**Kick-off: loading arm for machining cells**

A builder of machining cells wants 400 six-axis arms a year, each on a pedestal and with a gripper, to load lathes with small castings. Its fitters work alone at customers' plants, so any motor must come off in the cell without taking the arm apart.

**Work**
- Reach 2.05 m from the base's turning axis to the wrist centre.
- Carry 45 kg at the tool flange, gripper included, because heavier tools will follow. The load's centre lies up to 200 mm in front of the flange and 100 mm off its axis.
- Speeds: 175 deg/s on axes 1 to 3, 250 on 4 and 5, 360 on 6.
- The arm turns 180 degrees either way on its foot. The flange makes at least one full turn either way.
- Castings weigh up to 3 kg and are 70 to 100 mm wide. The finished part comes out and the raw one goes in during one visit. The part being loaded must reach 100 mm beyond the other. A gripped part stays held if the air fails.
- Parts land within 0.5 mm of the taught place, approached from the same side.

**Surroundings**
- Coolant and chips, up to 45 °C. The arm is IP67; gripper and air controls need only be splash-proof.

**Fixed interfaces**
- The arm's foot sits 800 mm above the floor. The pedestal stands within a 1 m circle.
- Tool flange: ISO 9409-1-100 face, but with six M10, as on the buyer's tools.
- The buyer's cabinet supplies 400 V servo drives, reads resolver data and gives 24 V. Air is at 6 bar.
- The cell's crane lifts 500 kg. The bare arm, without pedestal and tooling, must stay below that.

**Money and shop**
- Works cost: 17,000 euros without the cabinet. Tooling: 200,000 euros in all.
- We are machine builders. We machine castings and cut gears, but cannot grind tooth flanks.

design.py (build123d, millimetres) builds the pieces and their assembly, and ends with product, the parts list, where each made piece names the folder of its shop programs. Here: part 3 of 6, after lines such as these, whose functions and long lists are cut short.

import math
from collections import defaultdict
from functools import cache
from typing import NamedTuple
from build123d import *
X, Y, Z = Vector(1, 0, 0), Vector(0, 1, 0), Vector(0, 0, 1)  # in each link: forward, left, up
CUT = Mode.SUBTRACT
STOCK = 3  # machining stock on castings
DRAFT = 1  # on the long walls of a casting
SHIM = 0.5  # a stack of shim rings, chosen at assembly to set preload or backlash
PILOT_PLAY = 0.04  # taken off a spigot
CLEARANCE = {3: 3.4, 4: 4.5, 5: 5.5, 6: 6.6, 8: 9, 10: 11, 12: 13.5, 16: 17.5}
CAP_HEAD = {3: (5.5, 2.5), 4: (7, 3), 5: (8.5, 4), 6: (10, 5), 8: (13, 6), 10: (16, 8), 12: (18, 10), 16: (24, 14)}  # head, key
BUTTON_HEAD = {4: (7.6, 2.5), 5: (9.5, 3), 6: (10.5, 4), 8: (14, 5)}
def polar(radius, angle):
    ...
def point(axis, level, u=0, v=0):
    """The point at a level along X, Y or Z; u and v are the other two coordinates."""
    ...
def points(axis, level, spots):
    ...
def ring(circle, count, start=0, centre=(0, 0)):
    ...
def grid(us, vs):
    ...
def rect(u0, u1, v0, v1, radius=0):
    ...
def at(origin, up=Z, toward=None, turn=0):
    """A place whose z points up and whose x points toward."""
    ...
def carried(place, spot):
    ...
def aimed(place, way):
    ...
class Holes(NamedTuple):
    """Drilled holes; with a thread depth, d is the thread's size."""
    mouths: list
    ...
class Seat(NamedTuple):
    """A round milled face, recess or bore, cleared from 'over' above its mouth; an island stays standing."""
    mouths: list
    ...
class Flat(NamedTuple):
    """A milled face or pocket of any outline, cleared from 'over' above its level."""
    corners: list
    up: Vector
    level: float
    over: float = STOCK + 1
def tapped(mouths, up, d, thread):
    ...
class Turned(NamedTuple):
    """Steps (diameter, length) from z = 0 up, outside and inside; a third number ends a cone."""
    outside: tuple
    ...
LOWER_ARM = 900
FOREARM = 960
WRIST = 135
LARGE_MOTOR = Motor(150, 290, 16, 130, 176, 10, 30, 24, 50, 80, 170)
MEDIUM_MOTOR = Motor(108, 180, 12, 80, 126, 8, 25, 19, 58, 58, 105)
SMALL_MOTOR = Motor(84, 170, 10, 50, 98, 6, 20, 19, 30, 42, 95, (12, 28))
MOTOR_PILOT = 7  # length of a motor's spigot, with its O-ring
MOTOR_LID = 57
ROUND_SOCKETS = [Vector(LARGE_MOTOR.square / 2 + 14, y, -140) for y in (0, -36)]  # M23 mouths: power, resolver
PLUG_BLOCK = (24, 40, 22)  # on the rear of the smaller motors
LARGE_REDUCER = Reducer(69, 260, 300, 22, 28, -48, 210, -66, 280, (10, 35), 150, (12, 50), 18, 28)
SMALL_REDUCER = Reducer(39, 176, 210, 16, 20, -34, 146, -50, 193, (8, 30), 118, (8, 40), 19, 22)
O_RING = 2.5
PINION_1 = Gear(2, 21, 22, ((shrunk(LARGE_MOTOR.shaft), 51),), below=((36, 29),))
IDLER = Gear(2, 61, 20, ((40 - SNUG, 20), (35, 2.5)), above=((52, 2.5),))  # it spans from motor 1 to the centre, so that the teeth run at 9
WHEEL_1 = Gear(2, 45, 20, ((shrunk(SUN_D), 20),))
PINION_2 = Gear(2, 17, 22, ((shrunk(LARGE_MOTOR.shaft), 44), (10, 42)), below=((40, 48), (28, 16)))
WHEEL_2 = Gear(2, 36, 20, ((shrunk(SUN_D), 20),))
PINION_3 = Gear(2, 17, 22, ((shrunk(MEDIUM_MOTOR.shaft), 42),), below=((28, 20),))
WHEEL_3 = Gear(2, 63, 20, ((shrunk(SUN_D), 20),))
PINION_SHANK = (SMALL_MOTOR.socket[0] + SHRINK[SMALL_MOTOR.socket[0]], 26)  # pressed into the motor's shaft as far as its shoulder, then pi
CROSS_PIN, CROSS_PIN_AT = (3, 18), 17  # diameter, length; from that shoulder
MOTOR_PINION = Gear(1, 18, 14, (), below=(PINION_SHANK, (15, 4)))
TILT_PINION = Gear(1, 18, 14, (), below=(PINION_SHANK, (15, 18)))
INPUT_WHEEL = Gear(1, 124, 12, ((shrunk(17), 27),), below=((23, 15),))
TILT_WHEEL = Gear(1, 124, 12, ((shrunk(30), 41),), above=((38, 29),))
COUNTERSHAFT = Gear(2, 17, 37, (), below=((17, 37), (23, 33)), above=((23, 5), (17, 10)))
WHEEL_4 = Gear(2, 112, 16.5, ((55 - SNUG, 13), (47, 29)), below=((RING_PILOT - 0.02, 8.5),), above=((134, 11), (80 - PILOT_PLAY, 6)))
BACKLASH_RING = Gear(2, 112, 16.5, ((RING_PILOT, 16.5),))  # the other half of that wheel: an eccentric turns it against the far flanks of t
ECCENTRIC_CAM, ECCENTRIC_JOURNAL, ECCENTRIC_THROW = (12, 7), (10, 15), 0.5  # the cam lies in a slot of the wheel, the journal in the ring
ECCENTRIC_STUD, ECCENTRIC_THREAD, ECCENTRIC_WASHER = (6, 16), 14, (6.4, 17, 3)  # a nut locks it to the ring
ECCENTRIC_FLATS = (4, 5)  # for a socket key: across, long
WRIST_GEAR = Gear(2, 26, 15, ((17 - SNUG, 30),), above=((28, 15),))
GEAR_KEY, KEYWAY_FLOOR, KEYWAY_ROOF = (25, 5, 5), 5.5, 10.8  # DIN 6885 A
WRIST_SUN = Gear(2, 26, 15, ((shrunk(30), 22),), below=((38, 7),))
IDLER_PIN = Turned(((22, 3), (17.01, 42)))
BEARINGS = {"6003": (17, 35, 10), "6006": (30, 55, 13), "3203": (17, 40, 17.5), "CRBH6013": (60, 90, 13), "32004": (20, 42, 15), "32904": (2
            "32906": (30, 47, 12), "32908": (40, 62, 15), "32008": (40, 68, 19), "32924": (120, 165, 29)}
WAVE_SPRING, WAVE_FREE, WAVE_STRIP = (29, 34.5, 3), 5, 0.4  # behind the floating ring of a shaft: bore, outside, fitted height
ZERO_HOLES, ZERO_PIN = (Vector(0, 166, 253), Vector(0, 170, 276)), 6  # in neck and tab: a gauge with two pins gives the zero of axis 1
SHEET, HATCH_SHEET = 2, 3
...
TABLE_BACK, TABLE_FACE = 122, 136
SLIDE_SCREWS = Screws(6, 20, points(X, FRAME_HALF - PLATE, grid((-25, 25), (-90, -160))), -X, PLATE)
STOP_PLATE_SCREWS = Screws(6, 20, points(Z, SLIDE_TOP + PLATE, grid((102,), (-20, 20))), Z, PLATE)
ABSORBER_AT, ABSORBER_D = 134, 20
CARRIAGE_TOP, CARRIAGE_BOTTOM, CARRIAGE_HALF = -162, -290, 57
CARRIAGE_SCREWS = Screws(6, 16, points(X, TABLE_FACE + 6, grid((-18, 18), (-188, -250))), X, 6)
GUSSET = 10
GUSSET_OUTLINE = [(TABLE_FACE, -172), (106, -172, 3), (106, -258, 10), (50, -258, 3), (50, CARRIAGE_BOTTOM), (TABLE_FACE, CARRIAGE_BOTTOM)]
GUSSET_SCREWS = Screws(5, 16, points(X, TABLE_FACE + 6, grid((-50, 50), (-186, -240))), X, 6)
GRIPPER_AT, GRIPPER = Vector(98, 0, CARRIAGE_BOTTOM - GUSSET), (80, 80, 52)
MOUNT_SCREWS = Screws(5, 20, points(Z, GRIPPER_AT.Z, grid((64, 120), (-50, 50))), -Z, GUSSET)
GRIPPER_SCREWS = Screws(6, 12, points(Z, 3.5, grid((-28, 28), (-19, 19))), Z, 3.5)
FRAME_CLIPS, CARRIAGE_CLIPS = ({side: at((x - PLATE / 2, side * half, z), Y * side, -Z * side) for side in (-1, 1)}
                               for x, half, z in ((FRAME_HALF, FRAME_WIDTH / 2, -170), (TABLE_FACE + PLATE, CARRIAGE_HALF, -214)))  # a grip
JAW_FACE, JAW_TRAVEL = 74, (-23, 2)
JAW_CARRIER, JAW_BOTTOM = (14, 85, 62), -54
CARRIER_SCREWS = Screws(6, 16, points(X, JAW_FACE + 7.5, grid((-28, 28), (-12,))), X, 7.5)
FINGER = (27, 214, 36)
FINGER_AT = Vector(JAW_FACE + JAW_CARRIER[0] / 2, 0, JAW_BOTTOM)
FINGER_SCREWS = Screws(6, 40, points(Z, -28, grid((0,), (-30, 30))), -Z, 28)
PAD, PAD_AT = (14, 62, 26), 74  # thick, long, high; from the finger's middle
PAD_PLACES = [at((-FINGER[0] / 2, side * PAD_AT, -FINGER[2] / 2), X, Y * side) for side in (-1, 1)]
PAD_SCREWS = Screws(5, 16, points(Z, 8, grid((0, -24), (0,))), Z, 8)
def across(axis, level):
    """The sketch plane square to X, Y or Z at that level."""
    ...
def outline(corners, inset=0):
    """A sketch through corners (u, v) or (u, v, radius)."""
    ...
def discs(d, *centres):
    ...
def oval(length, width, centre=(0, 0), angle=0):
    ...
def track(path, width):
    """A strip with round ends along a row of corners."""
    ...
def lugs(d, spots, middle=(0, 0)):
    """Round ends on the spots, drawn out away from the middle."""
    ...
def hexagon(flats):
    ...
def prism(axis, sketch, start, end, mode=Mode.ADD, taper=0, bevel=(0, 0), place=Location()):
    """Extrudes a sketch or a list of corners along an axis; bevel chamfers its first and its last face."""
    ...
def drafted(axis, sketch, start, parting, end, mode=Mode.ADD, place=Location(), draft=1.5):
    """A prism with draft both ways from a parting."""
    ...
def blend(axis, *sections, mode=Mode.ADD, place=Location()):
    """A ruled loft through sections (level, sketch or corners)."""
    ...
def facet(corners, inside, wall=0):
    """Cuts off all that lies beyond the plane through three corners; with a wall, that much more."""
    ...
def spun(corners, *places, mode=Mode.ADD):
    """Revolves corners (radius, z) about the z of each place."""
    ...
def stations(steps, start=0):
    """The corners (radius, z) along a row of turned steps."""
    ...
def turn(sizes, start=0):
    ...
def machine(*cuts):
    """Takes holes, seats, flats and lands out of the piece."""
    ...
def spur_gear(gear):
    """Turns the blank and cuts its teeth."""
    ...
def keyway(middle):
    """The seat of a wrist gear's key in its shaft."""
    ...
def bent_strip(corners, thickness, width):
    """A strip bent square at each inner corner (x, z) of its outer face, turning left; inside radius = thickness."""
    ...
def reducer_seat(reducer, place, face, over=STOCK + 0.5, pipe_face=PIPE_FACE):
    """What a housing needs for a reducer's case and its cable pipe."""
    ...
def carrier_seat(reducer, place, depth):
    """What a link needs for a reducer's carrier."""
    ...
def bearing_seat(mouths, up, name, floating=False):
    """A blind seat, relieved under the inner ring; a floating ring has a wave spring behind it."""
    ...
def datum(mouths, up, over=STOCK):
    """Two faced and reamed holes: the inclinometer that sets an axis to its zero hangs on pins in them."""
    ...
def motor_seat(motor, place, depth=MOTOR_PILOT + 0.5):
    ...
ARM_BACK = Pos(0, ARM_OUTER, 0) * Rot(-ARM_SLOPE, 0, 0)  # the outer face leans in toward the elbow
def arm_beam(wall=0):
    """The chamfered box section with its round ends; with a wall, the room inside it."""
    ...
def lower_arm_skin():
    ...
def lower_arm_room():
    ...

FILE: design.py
LOWER_ARM_CUTS = [
    *[Seat([carried(place, -Z * SKIRT_GAP)], Y, d, over=STOCK + 1) for place, d in ((CARRIER_2, 326), (CARRIER_3, 236))],
    Seat([carried(CARRIER_3, -Z * SKIRT_GAP)], Y, ELBOW_SKIRT + 32, 29, island=ELBOW_SKIRT),
    *[Seat([carried(place, -Z * SKIRT_GAP)], Y, d, depth - SKIRT_GAP) for place, (d, depth) in ((CARRIER_2, SHOULDER_POCKET), (CARRIER_3, ELBOW_POCKET), (CARRIER_3, ELBOW_NECK))],
    Seat([carried(CARRIER_2, Z * -60)], Y, 240, over=STOCK + 1), *carrier_seat(LARGE_REDUCER, CARRIER_2, 6),
    Seat([carried(CARRIER_3, Z * -44)], Y, 172, over=STOCK + 1), *carrier_seat(SMALL_REDUCER, CARRIER_3, 6),
    Flat(COVER_SEAT, Y, HAND_HOLE_AT.position.Y),
    Flat(rect(-42, 42, 174, 296, 9), Y, ABUTMENT_TOP),
    *[Flat([(side * x, DAMPER_AT + z, 5.5) for x, z in DAMPER_SEAT], Y, DAMPER_PLACE.position.Y, 18) for side in (-1, 1)],
    Seat([Y * DAMPER_PLACE.position.Y], Y, 356, over=STOCK + 1, island=324),
    *datum(points(Y, ARM_PARTING + 24, grid((112,), (412, 450))), Y), Holes(points(Y, -262.5, grid((-24, 24), (584,))), -Y, ZERO_PIN, 4.5),
    Flat(rect(-132, 132, -132, SHOULDER_DECK[1] + 2, 9), -Y, SHOULDER_DECK[0]),
    Flat(rect(-110, 110, ELBOW_DECK[1] - 2, LOWER_ARM + 104, 9), -Y, ELBOW_DECK[0]),
    SHOULDER_CAP_SCREWS.tapped(12), ELBOW_CAP_SCREWS.tapped(12), *EQUIPMENT_HOLES, *[Seat([Vector(spot)], -Y, 16, 3, over=1) for spot in ARM_BOSSES[:2]],
    ARM_EARTH_SCREW.tapped(), BRIDGE_SCREWS.sunk(8, 16), BRIDGE_SCREWS.clear(), BRACKET_COVER_SCREWS.moved(HAND_HOLE_AT).tapped(), DAMPER_SCREWS.moved(DAMPER_PLACE).tapped()]


def make_lower_arm():
    with BuildPart() as arm:
        add(lower_arm_skin())
        add(lower_arm_room(), mode=CUT)
        machine(*LOWER_ARM_CUTS)
    return arm.part


def cap_hump(wall=0):
    length, width, height = CAP_HUMP
    sections = [(wall - rise, oval(length - 2 * inset - wall, width - 2 * inset - wall, (0, LOWER_ARM + 2), 90)) for rise, inset in ((-2, 0), (0.7 * height, 9), (height, 20))]
    blend(Y, *sections, place=ARM_BACK)


def cap_skin(deck):
    """An end of the arm's outer skin, with a grip slot."""
    level, end, far = deck
    with BuildPart() as skin:
        add(arm_beam())
        prism(Y, rect(-200, 200, far, end), level, ARM_OUTER - 20, Mode.INTERSECT, taper=2)
        prism(Y, oval(84, 20, (0, end + math.copysign(22, far - end))), -1, 1.5, CUT, taper=30, place=ARM_BACK)
        if deck is ELBOW_DECK:
            cap_hump()
    return skin.part


def cap_room(deck, screws):
    level, end, far = deck
    with BuildPart() as room:
        add(arm_beam(CAP_WALL))
        prism(Y, rect(-200, 200, far, end + math.copysign(CAP_WALL, far - end)), level + 5, ARM_OUTER - 20, Mode.INTERSECT, taper=2)
        prism(Y, lugs(20, [(s.X, s.Z) for s in screws.seats], (0, LOWER_ARM * (far > 0))), ARM_OUTER - 10, level + 6, CUT)
        if deck is ELBOW_DECK:
            cap_hump(CAP_WALL)
    return room.part


SHOULDER_CAP_CUTS = [SHOULDER_CAP_SCREWS.sunk(20), SHOULDER_CAP_SCREWS.clear()]
ELBOW_CAP_CUTS = [ELBOW_CAP_SCREWS.sunk(25), ELBOW_CAP_SCREWS.clear()]


def make_shoulder_cap():
    with BuildPart() as cap:
        add(cap_skin(SHOULDER_DECK))
        add(cap_room(SHOULDER_DECK, SHOULDER_CAP_SCREWS), mode=CUT)
        machine(*SHOULDER_CAP_CUTS)
    return cap.part


def make_elbow_cap():
    with BuildPart() as cap:
        add(cap_skin(ELBOW_DECK))
        add(cap_room(ELBOW_DECK, ELBOW_CAP_SCREWS), mode=CUT)
        machine(*ELBOW_CAP_CUTS)
    return cap.part


def bridge_blank():
    with BuildPart() as bridge:
        prism(Y, track(BRIDGE_SPOTS, BRIDGE[0]), BRIDGE_LEVEL, BRIDGE_LEVEL + BRIDGE[1])
    return bridge.part


def make_cable_bridge():
    with BuildPart() as bridge:
        add(bridge_blank())
        machine(BRIDGE_SCREWS.tapped())
    return bridge.part


def make_bracket_cover():
    with BuildPart() as cover:
        prism(Z, BRACKET_COVER, 0, SHEET)
        machine(BRACKET_COVER_SCREWS.clear(), ARM_TIE_SCREWS.moved(COVER_TIE).clear())
    return cover.part


# ---------------------------------------------------------------- elbow housing

MOTOR_3_AT = (MOTOR_3.position.X, MOTOR_3.position.Z)


def cover_outline(front):
    return [(front, COVER_OUTLINE[0][1]), *COVER_OUTLINE[1:], (front, COVER_OUTLINE[-1][1])]


@cache
def housing_skin():
    with BuildPart() as skin:
        prism(Y, cover_outline(CASE_BACK), HOUSING_RIGHT, COVER_SEAM)
        chamfer(skin.edges().group_by(Axis.Y)[0].sort_by(Axis.X)[:-1], 5)
        prism(X, CASE_OUTLINE, CASE_BACK, CASE_FACE + STOCK)
        prism(X, APRON, CASE_BACK, APRON_FRONT)
        # stock on the lands of the cover's seal, and the pads on which the cover lies
        prism(Y, outline(cover_outline(CASE_BACK)) - outline(cover_outline(CASE_BACK + 20), COVER_WALL + 0.4), COVER_SEAM, COVER_SEAM + STOCK - 1)
        prism(X, outline(APRON) & track([(COVER_SEAM, 123), *FRONT_LAND.path[1:-1], (COVER_SEAM, -279)], FRONT_LAND.d), CASE_BACK, CASE_BACK - STOCK + 1)
        prism(Y, discs(COVER_PAD, *RIM_PADS), COVER_SEAM, COVER_RIM + STOCK)
        prism(X, discs(COVER_PAD, *FRONT_PADS), CASE_BACK, COVER_FRONT - STOCK)
        with BuildPart(mode=Mode.PRIVATE) as block:  # the stop of axis 3
            prism(Y, rect(100, STOP_BLOCK[0], -110, STOP_BLOCK[1], 4), HOUSING_RIGHT + 10, STOP_BLOCK_END, bevel=(0, 2))
            for place in ELBOW_DAMPER_PLACES:
                prism(Z, discs(300), 0, 50, CUT, place=place)
        add(block.part)
        for place in WRIST_MOTORS.values():
            prism(Z, rect(-41, 41, -41, 41, 6), 3, -2, place=place)
        prism(Y, discs(216, ELBOW), -110, -41, bevel=(0, 4))
        prism(Y, [(CASE_BACK + 1, -190), (CASE_BACK + 1, -279), (116, -274, 10), (BREATHER_AT.X, -262, 6), (BREATHER_AT.X, -226), (120, -190)], -96, 62, bevel=(4, 4))
        prism(Z, rect(-55, 55, -55, 55, 10), -STOCK, 26, place=MOTOR_3)
        prism(Y, discs(64, MOTOR_3_AT), -95, -40)
        prism(X, rect(-44, 22, ELBOW[1] - 12, ELBOW[1] + 12, 4), HOUSING_TIE.position.X, CASE_BACK + 2)
        prism(Y, discs(26, (ELBOW_FILLER.mouths[0].X, ELBOW_FILLER.mouths[0].Z)), -44, ELBOW_FILLER.mouths[0].Y + 2)
        prism(Z, discs(30, (0, ELBOW_PLUG.mouths[0].Y)), ELBOW_PLUG.mouths[0].Z, -270)
    return skin.part


@cache
def housing_room():
    with BuildPart() as room:
        prism(Y, [(58, 96, 8), (-92, 100, 8), (-92, -46, 8), (58, -46, 8)], HOUSING_RIGHT + 10, COVER_SEAM + 1)
        prism(X, CASE_ROOM, CASE_FLOOR + STOCK, CASE_FACE + 8, bevel=(4, 0))
        spun([(0, -34), (ELBOW_RECESS / 2 - STOCK, -34), (ELBOW_RECESS / 2 - STOCK, -STOCK), (85, -STOCK), (85, 24), (76, 30), (76, 48, 4), (36, 48, 3), (29, 42), (0, 42)], REDUCER_3)
        prism(Y, [(80, -208, 5), (80, -268, 5), (128, -260, 6), (128, -228, 6), (117, -208, 5)], -74, 52, bevel=(3, 3))  # dry room behind the breather, open to the motors
        prism(X, rect(-32, 44, -260, -216, 8), CASE_BACK - 2, 84)
        prism(Y, discs(36, MOTOR_3_AT), MOTOR_3.position.Y + 5, -79)
    return room.part


HOUSING_CUTS = [
    Flat(rect(-140, 142, -210, 144, 11), X, CASE_FACE),
    *bearing_seat(points(X, CASE_FLOOR, [(0, 0), COUNTER_AT]), X, "6003"),
    NOSE_SCREWS.tapped(), Holes(NOSE_DOWELS, X, DOWEL[0], 10, reamed=True),
    *[Seat([p.position + X * (CASE_FLOOR + STOCK - MOTOR_FACE)], X, 26, 18, over=3) for p in WRIST_MOTORS.values()],
    *[Flat(rect(y - 42, y + 42, z - 42, z + 42, 5.5), -X, MOTOR_FACE, 3) for _, y, z in (p.position for p in WRIST_MOTORS.values())],
    *[cut for p in WRIST_MOTORS.values() for cut in motor_seat(SMALL_MOTOR, p)],
    *reducer_seat(SMALL_REDUCER, REDUCER_3, ELBOW_RECESS, 30),
    Seat([MOTOR_3.position], Y, 156, over=STOCK + 1), *motor_seat(MEDIUM_MOTOR, MOTOR_3), Seat([MOTOR_3.position - Y * MOTOR_PILOT], Y, 42, 55),
    RIM_LAND, FRONT_LAND, *LAND_CORNERS, Seat(points(Y, COVER_RIM, RIM_PADS), Y, 20, over=STOCK + 1), Seat(points(X, COVER_FRONT, FRONT_PADS), -X, 20, over=STOCK + 1),
    COVER_SCREWS.sunk(10), COVER_SCREWS.clear(), SCALLOP_SCREW.tapped(), APRON_SCREW.clear_from_behind(), Seat(ELBOW_FILLER.mouths, Y, 30, over=3), ELBOW_FILLER,
    *HOUSING_PLUGS, ELBOW_PLUG, tapped([BREATHER_AT], X, OIL_PLUG, 16), HOUSING_TIE_SCREW.tapped(),
    *[tapped([p.position], aimed(p, Z), ELBOW_STUD[0], ELBOW_STUD[1] + 2) for p in ELBOW_DAMPER_PLACES],
    RIGHT_BRACKET_SCREWS.tapped(), LEFT_BRACKET_SCREWS.tapped(), Seat([RISER_SEAT], Z, 28, over=3), Holes([RISER_SEAT], Z, RISER_GLAND[0], 28, 13)]


def make_elbow_housing():
    with BuildPart() as housing:
        add(housing_skin())
        add(housing_room(), mode=CUT)
        machine(*HOUSING_CUTS)
    return housing.part


@cache
def cover_body(wall):
    """The shell over the wrist motors, with the faceted bulge over motor 3; with a wall, the room inside it."""
    plan, rim = cover_outline(COVER_FRONT + 40), COVER_RIM - STOCK - wall
    with BuildPart() as roof:
        prism(Y, rect(-220, 100, -320, 0), 90, BULGE - wall)
        for corners in BULGE_FACETS:
            facet(corners, point(Y, HOUSING_LEFT, *MOTOR_3_AT), wall)
        blend(Y, (HOUSING_LEFT - COVER_CHAMFER - 2 - 1.4 * wall, outline(plan, -2)), (HOUSING_LEFT - wall, outline(plan, COVER_CHAMFER + 0.4 * wall)))
        prism(Y, rect(-220, 140, -320, 150), rim - 1, HOUSING_LEFT - COVER_CHAMFER - 2 - 1.4 * wall)
    with BuildPart() as body:
        prism(Y, outline(plan, wall), rim, BULGE + 1, taper=DRAFT)
        add(roof.part, mode=Mode.INTERSECT)
        prism(X, rect(-300, 300, -400, 300), COVER_FRONT + STOCK + wall, COVER_FRONT + 50, CUT)
        if wall:
            prism(Y, rect(5, 90, 59, 97, 14), SCALLOP_FLOOR - wall, HOUSING_LEFT, CUT)
        else:
            blend(X, *[(x, [(y - BULGE_BLEND - 1, z + BULGE_BLEND + 1), (y + 1, z - 1), (y - BULGE_BLEND - 1, z - 1)]) for x, y, z in ((38, BULGE_ROOT, -53.5), BULGE_FACETS[0][1])])
    return body.part


def cover_scallop():
    with BuildPart() as scallop:
        prism(Y, COVER_SCALLOP, SCALLOP_FLOOR, HOUSING_LEFT)
    return scallop.part


@cache
def motor_cover_casting():
    _, y, z = APRON_SCREW.seats[0]
    with BuildPart() as casting:
        add(cover_body(0))
        add([cover_body(COVER_WALL), cover_scallop()], mode=CUT)
        prism(Y, discs(19, *RIM_PADS) + oval(33, 19, RIM_PADS[2], 90), COVER_RIM - STOCK, COVER_RIM + 23)  # the long boss takes the gate
        prism(X, rect(y - 9, HOUSING_LEFT - 2, z - 9, z + 9, 4), COVER_FRONT - 24, COVER_FRONT + STOCK)
    return casting.part


COVER_FACES = [Flat(rect(-208, 90, -315, 140, 11), -Y, COVER_RIM), Flat(rect(-105, 145, -295, 140, 11), X, COVER_FRONT)]
MOTOR_COVER_CUTS = [*COVER_FACES, COVER_SCREWS.tapped(), APRON_SCREW.tapped(), SCALLOP_SCREW.clear_from_behind()]


def make_motor_cover():
    with BuildPart() as cover:
        add(motor_cover_casting())
        machine(*MOTOR_COVER_CUTS)
    return cover.part


ALONG_FOREARM = at((0, 0, 0), X)

@cache
def nose_skin():
    with BuildPart() as skin:
        prism(X, CASE_OUTLINE, CASE_FACE - STOCK, CASE_FACE + 18, taper=2)
        blend(X, (CASE_FACE, outline(NOSE_OUTLINE, 2)), (NOSE_BACK - 8, outline(NOSE_OUTLINE, 4)), (NOSE_BACK, outline(NOSE_OUTLINE, 11)))
        prism(X, lugs(22, [(s.Y, s.Z) for s in NOSE_SCREWS.seats[:-1]]), CASE_FACE + 18, NOSE_BACK + 1, CUT, taper=-2)  # scallops for the screws
        spun([(0, 200), (121, 200), (120, 218), (115, 224), (107, NOSE_TIP + STOCK), (0, NOSE_TIP + STOCK)], ALONG_FOREARM)
        prism(X, rect(-40, -6, -152, -100, 5), 200, 262, taper=3)  # calibration lug
    return skin.part


@cache
def nose_room():
    with BuildPart() as room:
        spun([(0, 140), (117, 140), (117, 189, 4), (88, 193), (79.5, 193), (79.5, 222), (76, 222), (76, 234), (100, 240, 6), (97, 282, 6), (76, 288),
              (76, 299), (79.5, 299), (79.5, 350), (0, 350)], ALONG_FOREARM)
        prism(X, NOSE_POCKET, 140, 189)
    return room.part


NOSE_CUTS = [
    Flat(rect(-140, 142, -210, 144, 11), -X, CASE_FACE),
    Seat([X * NOSE_BEARINGS[0]], -X, 176, over=STOCK + 1), Seat([X * NOSE_BEARINGS[0]], -X, CUP_SEAT, BEARINGS["32924"][2], fit=True, size=CUP_LIMITS),
    *bearing_seat([point(X, COUNTER_SEAT, *COUNTER_AT)], -X, "6003", floating=True),
    Holes(NOSE_DOWELS, -X, DOWEL_SLIP, 10, reamed=True),
    Seat([X * NOSE_TIP], X, 224, over=STOCK + 1), Seat([X * NOSE_TIP], X, NOSE_SEAL[1], NOSE_SEAL[2], fit=True),
    Seat([X * (NOSE_TIP - NOSE_SEAL[2])], X, CUP_SEAT, NOSE_TIP - NOSE_SEAL[2] - NOSE_BEARINGS[1], fit=True, size=CUP_LIMITS),
    NOSE_SCREWS.sunk(3, 20), NOSE_SCREWS.clear_from_behind(), *datum(points(X, 260, grid((-30, -16), (-141,))), X)]


def make_nose():
    with BuildPart() as nose:
        add(nose_skin())
        add(nose_room(), mode=CUT)
        machine(*NOSE_CUTS)
    return nose.part


# ---------------------------------------------------------------- gears and shafts

def geared(gear, *cuts):
    with BuildPart() as piece:
        spur_gear(gear)
        machine(*cuts)
    return piece.part


def make_axis_1_pinion():
    return geared(PINION_1)


def make_axis_1_wheel():
    return geared(WHEEL_1)


def make_idler():
    return geared(IDLER)


def make_idler_pin():
    with BuildPart() as pin:
        turn(IDLER_PIN)
    return pin.part


def make_axis_2_pinion():
    return geared(PINION_2)


def make_axis_2_wheel():
    return geared(WHEEL_2)


def make_axis_3_pinion():
    return geared(PINION_3)


def make_axis_3_wheel():
    return geared(WHEEL_3)


def cross_hole(shoulder, d=PINION_SHANK[0]):
    """For the pin through a plug-in pinion and its motor's shaft."""
    return Holes([Vector(d / 2 + 0.5, 0, shoulder - CROSS_PIN_AT)], X, CROSS_PIN[0], d + 2)


MOTOR_PINION_HOLE, TILT_PINION_HOLE = (cross_hole(pinion.start + PINION_SHANK[1]) for pinion in (MOTOR_PINION, TILT_PINION))


def make_motor_pinion():
    return geared(MOTOR_PINION, MOTOR_PINION_HOLE)


def make_tilt_pinion():
    return geared(TILT_PINION, TILT_PINION_HOLE)


def make_input_wheel():
    return geared(INPUT_WHEEL)


def make_tilt_wheel():
    return geared(TILT_WHEEL)


def make_countershaft():
    return geared(COUNTERSHAFT)


WHEEL_4_CUTS = [ECCENTRIC_SLOT, WHEEL_4_SCREWS.clear(), BACKLASH_SCREWS.tapped(WHEEL_4.width + 3)]
BACKLASH_RING_CUTS = [BACKLASH_SCREWS.moved(Pos(0, 0, BACKLASH_RING.width)).clear(), Holes([X * ECCENTRIC_AT.X], -Z, ECCENTRIC_JOURNAL[0], BACKLASH_RING.width + 2, reamed=True)]


def make_axis_4_wheel():
    return geared(WHEEL_4, *WHEEL_4_CUTS)


def make_backlash_ring():
    return geared(BACKLASH_RING, *BACKLASH_RING_CUTS)


ECCENTRIC_BLANK = Turned(((ECCENTRIC_CAM[0] + 2.5, ECCENTRIC_CAM[1]), (ECCENTRIC_JOURNAL[0] - PILOT_PLAY, ECCENTRIC_JOURNAL[1]), ECCENTRIC_STUD))
ECCENTRIC_CUTS = [Seat([X * ECCENTRIC_THROW], -Z, 24, ECCENTRIC_CAM[1] + 0.5, island=ECCENTRIC_CAM[0] - 2 * PILOT_PLAY),
                  *[Flat(rect(-7, 7, side * ECCENTRIC_FLATS[0] / 2, side * 9.5, 3.3), Z, ECCENTRIC_BLANK.length - ECCENTRIC_FLATS[1], ECCENTRIC_FLATS[1]) for side in (-1, 1)]]


def make_eccentric():
    with BuildPart() as eccentric:
        turn(ECCENTRIC_BLANK)
        machine(*ECCENTRIC_CUTS)
    return eccentric.part


def make_wrist_gear():
    with BuildPart() as gear:
        spur_gear(WRIST_GEAR)
        prism(Z, rect(0, KEYWAY_ROOF, -GEAR_KEY[1] / 2, GEAR_KEY[1] / 2), 0, WRIST_GEAR.blank.length, CUT)
    return gear.part


def make_wrist_sun_gear():
    return geared(WRIST_SUN)


def make_tilt_shaft():
    with BuildPart() as shaft:
        spun(stations(TILT_SHAFT.outside) + stations(TILT_SHAFT.inside)[::-1])
    return shaft.part


ROLL_SHAFT_KEYWAY = keyway(ROLL_SHAFT.length - BEARINGS["6003"][2] - WRIST_GEAR.blank.length / 2)


def make_roll_shaft():
    with BuildPart() as shaft:
        spun([(0, 0), *stations(ROLL_SHAFT.outside), (0, ROLL_SHAFT.length)])
        machine(ROLL_SHAFT_KEYWAY)
    return shaft.part


# ---------------------------------------------------------------- forearm and wrist

@cache
def tube_skin():
    with BuildPart() as skin:
        spun(TUBE_SKIN, ALONG_FOREARM)
        blend(X, (684, rect(-52, 52, -52, 52, 46)), (726, JOINT_OUTLINE), (TUBE_END + STOCK, JOINT_OUTLINE))
        for side in (-1, 1):  # a rounded rib on each flank runs out into the wrist flange; a boss on top
            blend(Y, *[(side * y, oval(256 + width, width, (570, 0))) for y, width in ((46, 74), (63, 38), (66, 26), (67.5, 10))])
        prism(Z, discs(30, (672, 0)), 50, 67, taper=8)
    return skin.part


@cache
def tube_room():
    with BuildPart() as room:
        spun(TUBE_ROOM, ALONG_FOREARM)
    return room.part


TUBE_SCREWS = WRIST_SCREWS.moved(Pos(FOREARM, 0, 0))
TUBE_CUTS = [
    Seat([X * TUBE_END], X, 220, over=STOCK + 1), Seat([X * TUBE_END], X, *BEARINGS["6006"][1:], fit=True),
    Seat([X * (TUBE_END - BEARINGS["6006"][2])], X, SHAFT_SEAL[1], SHAFT_SEAL[2] + 1, fit=True), Seat([point(X, TUBE_END, *PINION_AT[5])], X, 16, 2),
    Seat([X * NOSE_BEARINGS[0]], -X, 136, over=STOCK + 1), Seat([X * NOSE_BEARINGS[0]], -X, 80, 7, fit=True),
    WHEEL_4_SCREWS.moved(WHEEL_4_PLACE).tapped(),
    *[Flat(rect(690, TUBE_SCREWS.seats[0].X, side * 54, side * 100, 6.5), Z * up, up * 47, 30) for side in (-1, 1) for up in (-1, 1)],
    TUBE_SCREWS.clear_from_behind(), Holes(points(X, TUBE_END, WRIST_DOWELS), X, DOWEL[0], 10, reamed=True)]


def make_forearm_tube():
    (r, start), *rest = TUBE_TURNED
    with BuildPart() as tube:
        add(tube_skin())
        add(tube_room(), mode=CUT)
        spun([(r - 5, start - 4), (r, start + 1), *rest, (rest[-1][0], start - 4)], ALONG_FOREARM, mode=CUT)
        machine(*TUBE_CUTS)
    return tube.part


@cache
def fork_skin():
    with BuildPart() as skin:
        body = rect(-FORK_HALF, FORK_HALF, -FORK_BODY, FORK_BODY, 24)
        blend(X, (WRIST_JOINT - STOCK, JOINT_OUTLINE), (-186, JOINT_OUTLINE), (-178, body), (-100, body), (-20, rect(-78, 78, -FORK_BODY, FORK_BODY, 24)))
        prism(Y, rect(-106, 0, -FORK_BODY + 1, FORK_BODY - 1, 14), 40, 80)
        prism(Y, rect(-107, 120, -120, 120), FORK_FACE + STOCK, 100, CUT)
        spun([(0, CAP_FACE - STOCK), (58, CAP_FACE - STOCK), (70, -92), (72, -82), (86, -80), (FORK_RADIUS, -68), (FORK_RADIUS, FORK_FACE + STOCK), (0, FORK_FACE + STOCK)], at((0, 0, 0), Y))
        with BuildPart(mode=Mode.INTERSECT):
            drafted(Z, FORK_PLAN, -FORK_RADIUS - 1, 0, FORK_RADIUS + 1, draft=DRAFT)
        blend(X, *[(x, [(-78, 3), (-78, low - 12), (0.8 - out, low), (-out, 0)]) for x, out, low in FORK_RIB])
    return skin.part


@cache
def fork_room():
    (chamber, floor), throat, bore = RING_CHAMBER, FORK_THROAT[0] / 2 - STOCK, TILT_SEAL[1] / 2 - STOCK
    with BuildPart() as room:
        prism(Y, [(-58, 42), (-84, 72), (-84, 110), (110, 110), (110, -110), (-84, -110), (-84, -72), (-58, -42)], -SLOT_HALF, SLOT_HALF)
        prism(Z, oval(130, 2 * SLOT_HALF - 2, (-115, 0)), FORK_BODY - 6, FORK_BODY + 12)
        spun([(0, -105), (31, -105), (31, floor), (chamber / 2, floor, 3), (chamber / 2, FORK_THROAT[1] - 1, 1.5), (throat, FORK_THROAT[1] + 2), (throat, -TILT_HALF - 2), (bore, -TILT_HALF - 1),
              (bore, 80), (0, 80)], at((0, 0, 0), Y))
        prism(X, [(-79.6, -59, 34), (79.6, -59, 34), (79.6, -6, 20), (44, 46, 16), (-44, 46, 16), (-79.6, -6, 20)], WRIST_JOINT - 8, GEAR_FLOOR - STOCK)
        # oil space, open above and below to the spur gears and through a window to each ring gear; cored pinion bores
        for window in (rect(-40, 40, 27, 46, 8), rect(-11, 11, -55, -32, 6)):
            prism(X, window, GEAR_FLOOR - 5, -130)
        for window in OIL_WINDOWS:
            prism(X, window, -95, -55)
        prism(X, [(-17, -58, 6), (17, -58, 6), (17, -12, 12), (34, 5, 12), (52, 5, 6), (52, 52, 10), (-72, 52, 16), (-72, 5, 6), (-34, 5, 12), (-17, -12, 12)], -136, -89, bevel=(3, 3))
        prism(X, discs(42, *PINION_AT.values()), GEAR_FLOOR - 5, -92)
    return room.part


FORK_CUTS = [
    Flat(rect(-106.5, 106, -106, 106, 11), Y, FORK_FACE), Seat([Y * FORK_FACE], Y, TILT_SEAL[1], FORK_FACE + TILT_HALF, fit=True),
    Seat([Y * -TILT_HALF], Y, FORK_THROAT[0], -TILT_HALF - FORK_THROAT[1]), Seat([Y * HUB_FLOOR[1]], Y, HUB_FLOOR[0], over=STOCK + 1),
    Seat([Y * CAP_FACE], -Y, 136, over=STOCK + 1), Seat([Y * CAP_FACE], -Y, BEARINGS["32008"][1], 23, fit=True),
    Flat(rect(-96, 96, -84, 84, 11), -X, WRIST_JOINT),
    Seat(points(X, GEAR_FLOOR, PINION_AT.values()), -X, 67, over=STOCK + 1), *bearing_seat([X * GEAR_FLOOR], -X, "6003", floating=True),
    Seat(points(X, GEAR_FLOOR, PINION_AT.values()), -X, 48, 66, fit=True), Holes(points(X, GEAR_FLOOR + 66, PINION_AT.values()), -X, 23, 22),
    Holes(points(X, WRIST_JOINT, WRIST_DOWELS), -X, DOWEL_SLIP, 10, reamed=True),
    WRIST_SCREWS.tapped(), SIDE_COVER_SCREWS.tapped(), CAP_SCREWS.moved(CAP_PLACE).tapped(), HOSE_BRACKET_SEAT, HOSE_BRACKET_SCREWS.moved(HOSE_BRACKET_PLACE).tapped(),
    *[cut for plug in (*WRIST_PLUGS, CHAMBER_DRAINS) for cut in (Seat(plug.mouths, plug.up, 24, over=6), plug)], *datum(points(Y, 1.5 - FORK_HALF, grid((-146,), (8, 36))), -Y)]  # axes 5 and 6 are set on the tool flange
FORK_HOLES = [CARTRIDGE_SCREWS.moved(p).tapped() for p in CARTRIDGE_PLACES.values()]


def make_wrist_fork():
    with BuildPart() as fork:
        add(fork_skin())
        add(fork_room(), mode=CUT)
        machine(*FORK_CUTS, *FORK_HOLES)
    return fork.part


@cache
def side_cover_casting():
    with BuildPart() as cover:
        with BuildSketch(mode=Mode.PRIVATE) as shape:
            Circle(FORK_RADIUS)
            add(outline(rect(-105, 0, -FORK_BODY + 1, FORK_BODY - 1, 14)))
        prism(Y, shape.sketch, FORK_FACE, FORK_FACE - 3 - STOCK, taper=3)
        prism(Y, shape.sketch, FORK_FACE, SIDE_COVER_TOP - 2, taper=20)
        prism(Y, discs(92), SIDE_COVER_TOP - 3, SIDE_COVER_TOP + 1, taper=30)
        prism(Y, [(-84, -16), (-30, -32), (-30, 32), (-84, 22)], SIDE_COVER_TOP - 3, SIDE_COVER_TOP, taper=30)
        prism(Y, discs(32), SIDE_COVER_TOP + 1, SIDE_COVER_TOP - 4, CUT, taper=15)
        prism(Y, discs(58), FORK_FACE - 4, JOURNAL_END - STOCK, taper=3)
    return cover.part


SIDE_COVER_CUTS = [
    Seat([Y * JOURNAL_END], -Y, 70, over=STOCK + 1), Seat([Y * JOURNAL_END], -Y, 90, RING_BACK + SHIM - JOURNAL_END, fit=True, island=BEARINGS["32908"][0]),
    Seat([Y * (RING_BACK + SHIM)], -Y, 256, FORK_FACE - 3 - RING_BACK - SHIM, island=50),
    Seat([Y * (FORK_FACE - 3)], -Y, 256, 3, fit=True, island=TILT_SEAL[1] - PILOT_PLAY),
    SIDE_COVER_SCREWS.sunk(9, 25), SIDE_COVER_SCREWS.clear()]


def make_wrist_side_cover():
    with BuildPart() as cover:
        add(side_cover_casting())
        machine(*SIDE_COVER_CUTS)
    return cover.part


BEARING_CAP_CUTS = [CAP_SCREWS.sunk(10, 10), CAP_SCREWS.clear()]


def make_bearing_cap():
    with BuildPart() as cap:
        turn(BEARING_CAP)
        machine(*BEARING_CAP_CUTS)
    return cap.part


TILT_PLACE, ROLL_HUB_PLACE = at(Y * TILT_RIGHT, Y), at(Y * ROLL_HUB_AT, Y)
ON_TILT_RING, ON_ROLL_RING = TILT_PLACE.inverse() * RING_PLACES[5], ROLL_HUB_PLACE.inverse() * RING_PLACES[6]
TILT_CUTS = [
    Seat([Vector(70, 0, -TILT_RIGHT)], X, BEARINGS["32906"][1], 70 - FLANGE_BEARING), Seat([Vector(FLANGE_BEARING, 0, -TILT_RIGHT)], X, 42, 12),
    Seat([Vector(-70, 0, -TILT_RIGHT)], -X, BEARINGS["32904"][1], 70 - FLANGE_BEARING), Seat([Vector(-FLANGE_BEARING, 0, -TILT_RIGHT)], -X, 33, 10),
    TILT_RING_SCREWS.moved(ON_TILT_RING).tapped(), Holes([carried(ON_TILT_RING, TILT_RING_DOWEL + Z * RING_WEB)], Z, DOWEL[0], 11, reamed=True), *OIL_HOLES]


def make_tilt_housing():
    with BuildPart() as housing:
        turn(TILT_HOUSING)
        prism(Z, discs(SCALLOP[0], *SCALLOPS), -TILT_RIGHT - SCALLOP[1] / 2, -TILT_RIGHT + SCALLOP[1] / 2, CUT)
        machine(*TILT_CUTS)
    return housing.part


ROLL_HUB_CUTS = [ROLL_RING_SCREWS.moved(ON_ROLL_RING).sunk(6, 11), ROLL_RING_SCREWS.moved(ON_ROLL_RING).clear()]


def make_roll_hub():
    with BuildPart() as hub:
        turn(ROLL_HUB)
        machine(*ROLL_HUB_CUTS)
    return hub.part


def make_pinion_cartridge():
    with BuildPart() as cartridge:
        turn(CARTRIDGE)
        machine(CARTRIDGE_SCREWS.clear())
    return cartridge.part


def make_cartridge_shim():
    with BuildPart() as shim:
        with BuildSketch():
            Circle(CARTRIDGE.outside[0][0] / 2)
            Circle(24.2, mode=CUT)
            with Locations(*CARTRIDGE_SCREWS.seats):
                Circle(CLEARANCE[CARTRIDGE_SCREWS.d] / 2, mode=CUT)
        extrude(amount=SHIM)
    return shim.part


def make_cone_spacer():
    with BuildPart() as spacer:
        turn(CONE_SPACER)
    return spacer.part


def make_gear_spacer():
    with BuildPart() as spacer:
        turn(GEAR_SPACER)
    return spacer.part


def make_end_washer():
    with BuildPart() as washer:
        turn(END_WASHER)
    return washer.part


FLANGE_CUTS = [tapped(points(Z, FLANGE_FACE, ring(FLANGE_CIRCLE, 6, 30)), Z, 10, 22), Holes([Vector(FLANGE_CIRCLE / 2, 0, FLANGE_FACE)], Z, DOWEL[0], 9, reamed=True),
               END_SCREW.moved(Pos(0, 0, TOOL_FLANGE.start)).tapped()]


def make_tool_flange():
    with BuildPart() as flange:
        spur_gear(TOOL_FLANGE)
        machine(*FLANGE_CUTS)
    return flange.part


WRIST_CLIP_HOLE = CLIP_SCREW.moved(WRIST_CLIP).tapped()


def make_hose_bracket():
    length, width, thickness = HOSE_BRACKET
    with BuildPart() as bracket:
        prism(Z, rect(0, length, -width / 2, width / 2, 4), 0, thickness)
        machine(HOSE_BRACKET_SCREWS.clear())
    return bracket.part


def hook_blank():
    with BuildPart() as hook:
        prism(Y, HOOK_OUTLINE, -HOOK_THICKNESS / 2, HOOK_THICKNESS / 2)
    return hook.part


def make_hose_hook():
    with BuildPart() as hook:
        add(hook_blank())
        machine(WRIST_CLIP_HOLE)
    return hook.part


# ---------------------------------------------------------------- valve box

def tray(length, width, height):
    """A sheet with four flanges bent up and a relief at each corner."""
    t = BOX_SHEET  # the corner seams are drawn as bent, before they are welded shut
    for angle, span, side in ((0, length, width), (90, width, length)):
        with BuildPart(mode=Mode.PRIVATE) as channel:
            bent_strip([(-span / 2, height), (-span / 2, 0), (span / 2, 0), (span / 2, height)], t, side - 2 * t - 0.6)
            for edge in (-1, 1):
                prism(X, rect(edge * (side / 2 - 2 * t), edge * side, -1, 3 * t), -span, span, CUT)
        add(channel.part, rotation=(0, 0, angle))


BOX_OPENINGS = [*[(p, PORT_D) for p in PORT_PLACES], (VENT_PLACE, VENT_D + 0.4), *[(p, GLAND_D + 0.4) for p in GLAND_PLACES],
                *[(p * Pos(s), CLEARANCE[4]) for p in PORT_PLACES for s in PORT_SCREWS.seats],
                *[(p * at(s + Y * HINGE_LEAF, -Y), CLINCH_NUT.outside[0][0]) for p in HINGE_PLACES for s in HINGE_SCREWS.seats]]
FLOOR_SCREWS = [VALVE_BOX_SCREWS, MANIFOLD_SCREWS.moved(Pos(MANIFOLD_AT)), REGULATOR_SCREWS.moved(Pos(REGULATOR_AT))]
FLOOR_OPENINGS = [(point(Z, BOX_FLOOR, *RISER_AT) - VALVE_BOX_AT, RISER_D), *[(s - VALVE_BOX_AT, CLEARANCE[screws.d]) for screws in FLOOR_SCREWS for s in screws.tapped().mouths]]


def make_valve_box():
    with BuildPart() as box:
        tray(*VALVE_BOX)
        for place, d in BOX_OPENINGS:
            prism(Z, discs(d), -2 * BOX_SHEET, 1, CUT, place=place)
        for spot, d in FLOOR_OPENINGS:
            prism(Z, discs(d, (spot.X, spot.Y)), 0, BOX_SHEET, CUT)
    return box.part


DOOR = (VALVE_BOX[0] + 6, VALVE_BOX[1] + 6, DOOR_LIP)
HANDLE_CUTOUT = rect(-42, 42, HANDLE_AT[1] - 10, HANDLE_AT[1] + 10, 3)
HANDLE_HOLES = [(s.X, HANDLE_AT[1]) for s in HANDLE_SCREWS.seats]


def make_box_door():
    with BuildPart() as door:
        tray(*DOOR)
        prism(Z, HANDLE_CUTOUT, 0, BOX_SHEET, CUT)
        prism(Z, discs(CLEARANCE[4], *HANDLE_HOLES), 0, BOX_SHEET, CUT)
    return door.part


def make_door_seal():
    with BuildPart() as seal:
        prism(Z, SEAL_OUTLINE, 0, DOOR_SEAL)
        prism(Z, SEAL_WINDOW, 0, DOOR_SEAL, CUT)
    return seal.part


def make_latch_keeper():
    arm, leg, width, thickness = KEEPER
    with BuildPart() as keeper:
        bent_strip([(-arm, 0), (0, 0), (0, leg)], thickness, width)
    return keeper.part


RIGHT_BRACKET_CUTS = [RIGHT_BRACKET_SCREWS.clear(), RIGHT_EDGE_SCREWS.tapped()]
LEFT_BRACKET_CUTS = [LEFT_BRACKET_SCREWS.clear(), LEFT_EDGE_SCREWS.tapped()]


def right_bracket_blank():
    with BuildPart() as bracket:
        prism(Y, RIGHT_BRACKET, HOUSING_RIGHT - ADAPTER, HOUSING_RIGHT)
        prism(Y, discs(46, *BRACKET_WINDOWS), HOUSING_RIGHT - ADAPTER, HOUSING_RIGHT, CUT)
    return bracket.part


def make_right_bracket():
    with BuildPart() as bracket:
        add(right_bracket_blank())
        machine(*RIGHT_BRACKET_CUTS)
    return bracket.part


def left_bracket_blank():
    with BuildPart() as bracket:
        prism(Y, LEFT_BRACKET, HOUSING_LEFT, HOUSING_LEFT + ADAPTER)
    return bracket.part


def make_left_bracket():
    with BuildPart() as bracket:
        add(left_bracket_blank())
        machine(*LEFT_BRACKET_CUTS)
    return bracket.part


def adapter_blank():
    with BuildPart() as plate:
        with BuildSketch(across(Z, ADAPTER_TOP)):
            add(outline(ADAPTER_OUTLINE))
            add(outline(rect(14, 104, -96, 104, 20)), mode=CUT)
            add(outline(rect(-86, -32, -70, 104, 20)), mode=CUT)
            with Locations(RISER_AT):
                Circle(RISER_D / 2, mode=CUT)
        extrude(amount=ADAPTER)
    return plate.part


ADAPTER_CUTS = [*[cut for s in (RIGHT_EDGE_SCREWS, LEFT_EDGE_SCREWS) for cut in (s.sunk(7, 10), s.clear())], *[s.tapped(ADAPTER + 2) for s in FLOOR_SCREWS]]


def make_adapter_plate():
    with BuildPart() as plate:
        add(adapter_blank())
        machine(*ADAPTER_CUTS)
    return plate.part


PORT_CUTS = [PORT_SCREWS.moved(Pos(0, 0, BOX_SHEET)).tapped(6)]


def port_blank():
    with BuildPart() as plate:
        with BuildSketch():
            RectangleRounded(PORT_PLATE[0], PORT_PLATE[0], 6)
        extrude(amount=-PORT_PLATE[1])
    return plate.part


def make_port_plate():
    with BuildPart() as plate:
        add(port_blank())
        machine(*PORT_CUTS)
    return plate.part


# ---------------------------------------------------------------- gripper

class Plate(NamedTuple):
    """A milled plate: its outline between two levels of an axis, and what is cut into it."""
    axis: Vector
    corners: list
    start: float
    end: float
    cuts: list


def milled(plate):
    with BuildPart() as piece:
        prism(plate.axis, plate.corners, plate.start, plate.end)
        machine(*plate.cuts)
    return piece.part


def one_side(screws, axis):
    return screws._replace(seats=[s for s in screws.seats if s.dot(axis) > 0])


FRAME_OUTLINE = rect(-FRAME_HALF, FRAME_HALF, -FRAME_WIDTH / 2, FRAME_WIDTH / 2, 3)
TOOL_PLATE = Plate(Z, FRAME_OUTLINE, -PLATE, 5, [
    Seat([Z * 5], Z, 230, 5, fit=True, island=63 - PILOT_PLAY), Seat([Z * 5], Z, 40, PLATE + 5.5), TOP_SCREWS.clear(),
    TOOL_SCREWS.clear_from_behind(), Holes([X * FLANGE_CIRCLE / 2], Z, DOWEL[0], DOWEL[1] / 2 + 0.2, reamed=True), SWIVEL_SCREWS.clear_from_behind(),
    *[Flat(rect(x - 6, x + 6, -25, 25, 5.5), Z, -PLATE - 0.5, PLATE + 1) for x in (-AIR_PORTS_AT, AIR_PORTS_AT)]])
SIDE_PLATE = Plate(X, rect(-FRAME_WIDTH / 2, FRAME_WIDTH / 2, FRAME_BOTTOM, -PLATE), FRAME_HALF - PLATE, FRAME_HALF, [
    Seat(points(X, FRAME_HALF, grid((0,), SIDE_WINDOWS)), X, SIDE_WINDOW_D, PLATE + 0.5), SLIDE_SCREWS.clear_from_behind(),
    one_side(TOP_SCREWS, X).tapped(), one_side(LOWER_SCREWS, X).tapped(), *[CLIP_SCREW.moved(place).tapped() for place in FRAME_CLIPS.values()]])

TIE_PLATE = Plate(Z, FRAME_OUTLINE, FRAME_BOTTOM - PLATE, FRAME_BOTTOM, [
    Seat(points(Z, FRAME_BOTTOM, grid((-36, 36), (0,))), Z, SIDE_WINDOW_D, PLATE + 0.5), LOWER_SCREWS.clear_from_behind()])
STOP_PLATE = Plate(Z, [(90, -31, 3), (116, -31, 8), (152, -14, 10), (152, 14, 10), (116, 31, 8), (90, 31, 3)], SLIDE_TOP, SLIDE_TOP + PLATE, [
    STOP_PLATE_SCREWS.clear(), tapped([Vector(ABSORBER_AT, 0, SLIDE_TOP + PLATE)], Z, ABSORBER_D, PLATE + 3)])
CARRIAGE_PLATE = Plate(X, rect(-CARRIAGE_HALF, CARRIAGE_HALF, CARRIAGE_BOTTOM, CARRIAGE_TOP, 3), TABLE_FACE, TABLE_FACE + PLATE, [
    CARRIAGE_SCREWS.sunk(6.5, 11), CARRIAGE_SCREWS.clear(), GUSSET_SCREWS.sunk(6.5, 10), GUSSET_SCREWS.clear(),
    Holes([Vector(TABLE_FACE + PLATE, 0, s.Z) for s in one_side(CARRIAGE_SCREWS, Y).seats], X, 5, PLATE + 1), *[CLIP_SCREW.moved(place).tapped() for place in CARRIAGE_CLIPS.values()]])
GUSSET_PLATE = Plate(Y, GUSSET_OUTLINE, 50 - GUSSET / 2, 50 + GUSSET / 2, [one_side(GUSSET_SCREWS, Y).tapped(), one_side(MOUNT_SCREWS, Y).tapped()])
MOUNT_PLATE = Plate(Z, rect(GRIPPER_AT.X - 50, GRIPPER_AT.X + 50, -CARRIAGE_HALF, CARRIAGE_HALF, 3), GRIPPER_AT.Z, CARRIAGE_BOTTOM, [
    GRIPPER_SCREWS.moved(Pos(GRIPPER_AT)).sunk(7, 11), GRIPPER_SCREWS.moved(Pos(GRIPPER_AT)).clear(), MOUNT_SCREWS.clear_from_behind()])
CARRIER_PLATE = Plate(X, [(-JAW_CARRIER[1] / 2, JAW_BOTTOM), (JAW_CARRIER[1] / 2, JAW_BOTTOM), (JAW_CARRIER[1] / 2, JAW_BOTTOM + JAW_CARRIER[2], 5), (-JAW_CARRIER[1] / 2, JAW_BOTTOM + JAW_CARRIER[2], 5)],
                      JAW_FACE, JAW_FACE + JAW_CARRIER[0], [CARRIER_SCREWS.sunk(7, 11), CARRIER_SCREWS.clear(), FINGER_SCREWS.moved(Pos(FINGER_AT)).tapped(),
                                                            Holes(points(X, JAW_FACE + JAW_CARRIER[0], grid((0,), (-12, -36))), X, 5, JAW_CARRIER[0] + 1)])
FINGER_BAR = Plate(X, rect(-FINGER[1] / 2, FINGER[1] / 2, -FINGER[2], 0, 7), -FINGER[0] / 2, FINGER[0] / 2, [
    *[Seat([carried(place, seat) for place in PAD_PLACES], X, d, over=FINGER[0] - PAD_SCREWS.grip + 0.5) for seat, d in zip(PAD_SCREWS.seats, (26, 12))],
    *[PAD_SCREWS.moved(place).clear() for place in PAD_PLACES], Holes(points(X, FINGER[0] / 2, grid((-16, 16), (-FINGER[2] / 2,))), X, 12, FINGER[0] + 1),
    FINGER_SCREWS.sunk(10.5, 11), FINGER_SCREWS.clear(), Holes(points(Z, -FINGER[2], grid((0,), (-95, 95))), -Z, CLEARANCE[6], FINGER[2] + 1)])
PAD_BLOCK = Plate(Z, rect(-PAD[1] / 2, PAD[1] / 2, -PAD[2] / 2, PAD[2] / 2, 3), -PAD[0], 0, [PAD_SCREWS.tapped()])
STAY_HOLES = [Holes([Vector(0, -SWIVEL_REACH - STAY_THICKNESS, WRIST)], -Y, STAY_PIVOT, STAY_THICKNESS + 2, reamed=True)]


def make_tool_plate():
    return milled(TOOL_PLATE)


def make_side_plate():
    return milled(SIDE_PLATE)


def make_tie_plate():
    return milled(TIE_PLATE)


def make_stop_plate():
    return milled(STOP_PLATE)


def make_carriage_plate():
    return milled(CARRIAGE_PLATE)


def make_gusset():
    return milled(GUSSET_PLATE)


def make_mount_plate():
    return milled(MOUNT_PLATE)


def make_jaw_carrier():
    return milled(CARRIER_PLATE)


def make_finger():
    return milled(FINGER_BAR)


def make_finger_pad():
    return milled(PAD_BLOCK)


def stay_blank():
    half = STAY_WIDTH / 2
    with BuildPart() as stay:
        prism(Y, [(-half, 10, 3), (half, 10, 3), (half, WRIST + half, 12), (-half, WRIST + half, 12)], -SWIVEL_REACH - STAY_THICKNESS, -SWIVEL_REACH)
        machine(STAY_SCREWS.clear())
    return stay.part


def make_swivel_stay():
    with BuildPart() as stay:
        add(stay_blank())
        machine(*STAY_HOLES)
    return stay.part


# ---------------------------------------------------------------- bought parts

def screw(d, length, button=False):
    head, key = (BUTTON_HEAD if button else CAP_HEAD)[d]
    r, high = d / 2, 0.55 * d if button else d
    crown = [(head / 2, 0.15 * high), (0.45 * head, 0.4 * high), (0.22 * head, high)] if button else [(head / 2, 0.9 * d), (0.44 * head, d)]
    with BuildPart() as piece:
        spun([(0, -length), (r - 0.5, -length), (r, 0.5 - length), (r, 0), (head / 2, 0), *crown, (0, high)])
        prism(Z, hexagon(key), 0.45 * high, high, CUT)
    return piece.part


def plain_ring(bore, outside, width):
    with BuildPart() as piece:
        spun(rect(bore / 2, outside / 2, 0, width))
    return piece.part


def lip_seal(bore, outside, width):
    r, R = bore / 2, outside / 2
    with BuildPart() as seal:
        spun([(r, 0), (r + 1.5, 0), (r + 2, width - 2), (R - 1.5, width - 2), (R - 1.5, 0), (R, 0), (R, width), (r + 1, width), (r, 2)])
    return seal.part


def wave_spring():
    bore, outside, height = WAVE_SPRING
    crests = [(outside * (k / 4 - 0.5), (height - WAVE_STRIP) * (k % 2)) for k in range(5)]
    under = [(u + side, z) for u, z in crests for side in (-1, 1)]
    with BuildPart() as spring:  # its waves are drawn as straight folds
        prism(Y, [*under, *[(u, z + WAVE_STRIP) for u, z in under[::-1]]], -outside, outside)
        spun(rect(bore / 2, outside / 2, -1, height + 1), mode=Mode.INTERSECT)
    return spring.part


def o_ring_bore(seat):
    return round(seat - 1.6 * O_RING)


def o_ring(seat):
    with BuildPart() as piece:
        Torus((o_ring_bore(seat) + O_RING) / 2, O_RING / 2)
    return piece.part


def grooved_spigot(seat, level):
    r, root = (seat - PILOT_PLAY) / 2, o_ring_bore(seat) / 2
    return [(r, 0), (r, level - 1.7), (root, level - 1.7), (root, level + 1.7), (r, level + 1.7)]


def raceway(name, gap=0):
    """Corners (radius, z) along a bearing's inner track; the balls of a deep groove tie its two rings together."""
    bore, outside, width = BEARINGS[name]
    race = bore / 2 + 0.16 * (outside - bore) + gap
    groove = [(race, 0.3 * width), (race - 1, 0.4 * width), (race - 1, 0.6 * width), (race, 0.7 * width)]
    return [(race, 0.5), *groove * name.startswith("6"), (race, width - 0.5)]


def inner_ring(name):
    (bore, _, width), track = BEARINGS[name], raceway(name)
    with BuildPart() as piece:
        spun([(bore / 2, 0), (track[0][0], 0), *track[1:-1], (track[0][0], width), (bore / 2, width)])
    return piece.part


def outer_ring(name):
    """The outer ring with the rolling elements."""
    bore, outside, width = BEARINGS[name]
    lip = bore / 2 + 0.35 * (outside - bore)
    with BuildPart() as piece:
        spun([(lip, 0.5), (lip, 0), (outside / 2, 0), (outside / 2, width), (lip, width), (lip, width - 0.5), *raceway(name, 0.03)[::-1]])
    return piece.part


def motor_section(motor):
    """A square, notched at its corners for the flange screws."""
    half, notch = motor.square / 2, motor.circle / math.sqrt(8) - CAP_HEAD[motor.screw][0] / 2 - 1
    corner = [Vector(half, notch - 4), Vector(half - 4, notch), Vector(notch + 3, notch), Vector(notch, notch + 3), Vector(notch, half - 4), Vector(notch - 4, half)]
    return [tuple(c.rotate(Axis.Z, 90 * k))[:2] for k in range(4) for c in corner]


def motor_rooms(motor):
    """Where rotor, brake and resolver lie: diameter, from, to."""
    front = -motor.flange - 10
    rear = front - motor.stack
    step = (motor.length + rear) / 10
    return (motor.rotor + 1.6, rear - 2, front + 2), (0.7 * motor.square, rear - 6 * step, rear - step), (0.4 * motor.square, rear - 9 * step, rear - 7 * step)


def lid_screws(motor):
    return points(Z, -motor.length - MOTOR_LID, grid((-66, 66), (-44, 44)))


def motor_stator(motor):
    half = motor.square / 2
    with BuildPart() as stator:
        prism(Z, rect(-half, half, -half, half, motor.square / 12), -motor.flange, 0)
        prism(Z, motor_section(motor), -motor.length, -motor.flange)
        spun([(0, 0), *grooved_spigot(motor.pilot, MOTOR_PILOT / 2), (motor.pilot / 2 - 0.5, MOTOR_PILOT), (0, MOTOR_PILOT)])
        if motor is LARGE_MOTOR:
            for mouth in ROUND_SOCKETS:
                prism(X, rect(mouth.Y - 13, mouth.Y + 13, mouth.Z - 13, mouth.Z + 13, 3), half, half + 3)
                prism(X, discs(23, (mouth.Y, mouth.Z)), half, mouth.X)
        else:
            prism(Z, rect(-PLUG_BLOCK[0], 0, -PLUG_BLOCK[1] / 2, PLUG_BLOCK[1] / 2, 2), -motor.length - PLUG_BLOCK[2], -motor.length)
        r = motor.shaft / 2 + 0.04
        hollow = [c for d, a, b in motor_rooms(motor) for c in ((r, b), (d / 2, b), (d / 2, a), (r, a))]
        spun([(0, MOTOR_PILOT), (r, MOTOR_PILOT), *hollow[:-1], (0, hollow[-1][1])], mode=CUT)
        machine(motor.screws.clear())
    return stator.part


def motor_rotor(motor):
    (_, rear, front), _, (_, end, _) = motor_rooms(motor)
    with BuildPart() as rotor:
        turn(Turned(((motor.shaft, rear - end + 1), (motor.rotor, motor.stack), (motor.shaft, motor.shaft_length - front + 2))), end + 1)
        if motor.socket:
            machine(Seat([Z * motor.shaft_length], Z, *motor.socket), cross_hole(motor.shaft_length, motor.shaft))
    return rotor.part


def motor_insert(motor, index):
    """The brake (1) or the resolver (2)."""
    d, start, end = motor_rooms(motor)[index]
    with BuildPart() as piece:
        spun(rect(motor.shaft / 2 + 0.3, d / 2, start, end))
    return piece.part


def motor_lid():
    end = -LARGE_MOTOR.length
    with BuildPart() as lid:
        prism(Z, outline(motor_section(LARGE_MOTOR), 1.5), end, end - 5)
        prism(Z, motor_section(LARGE_MOTOR), end - 5, end - MOTOR_LID, bevel=(0, 3))
        spun([(0, -3), (4, -3), (4.5, 0), (0, 0)], *[Pos(s) for s in lid_screws(LARGE_MOTOR)])
    return lid.part


def lobed(radius, count, height):
    """A ring of lobes, as on a cycloidal disc."""
    step = 180 / count
    return Face(Wire([Edge.make_three_point_arc(polar(radius, k * step), polar(radius + height * (-1) ** k, (k + 0.5) * step), polar(radius, (k + 1) * step)) for k in range(2 * count)]))
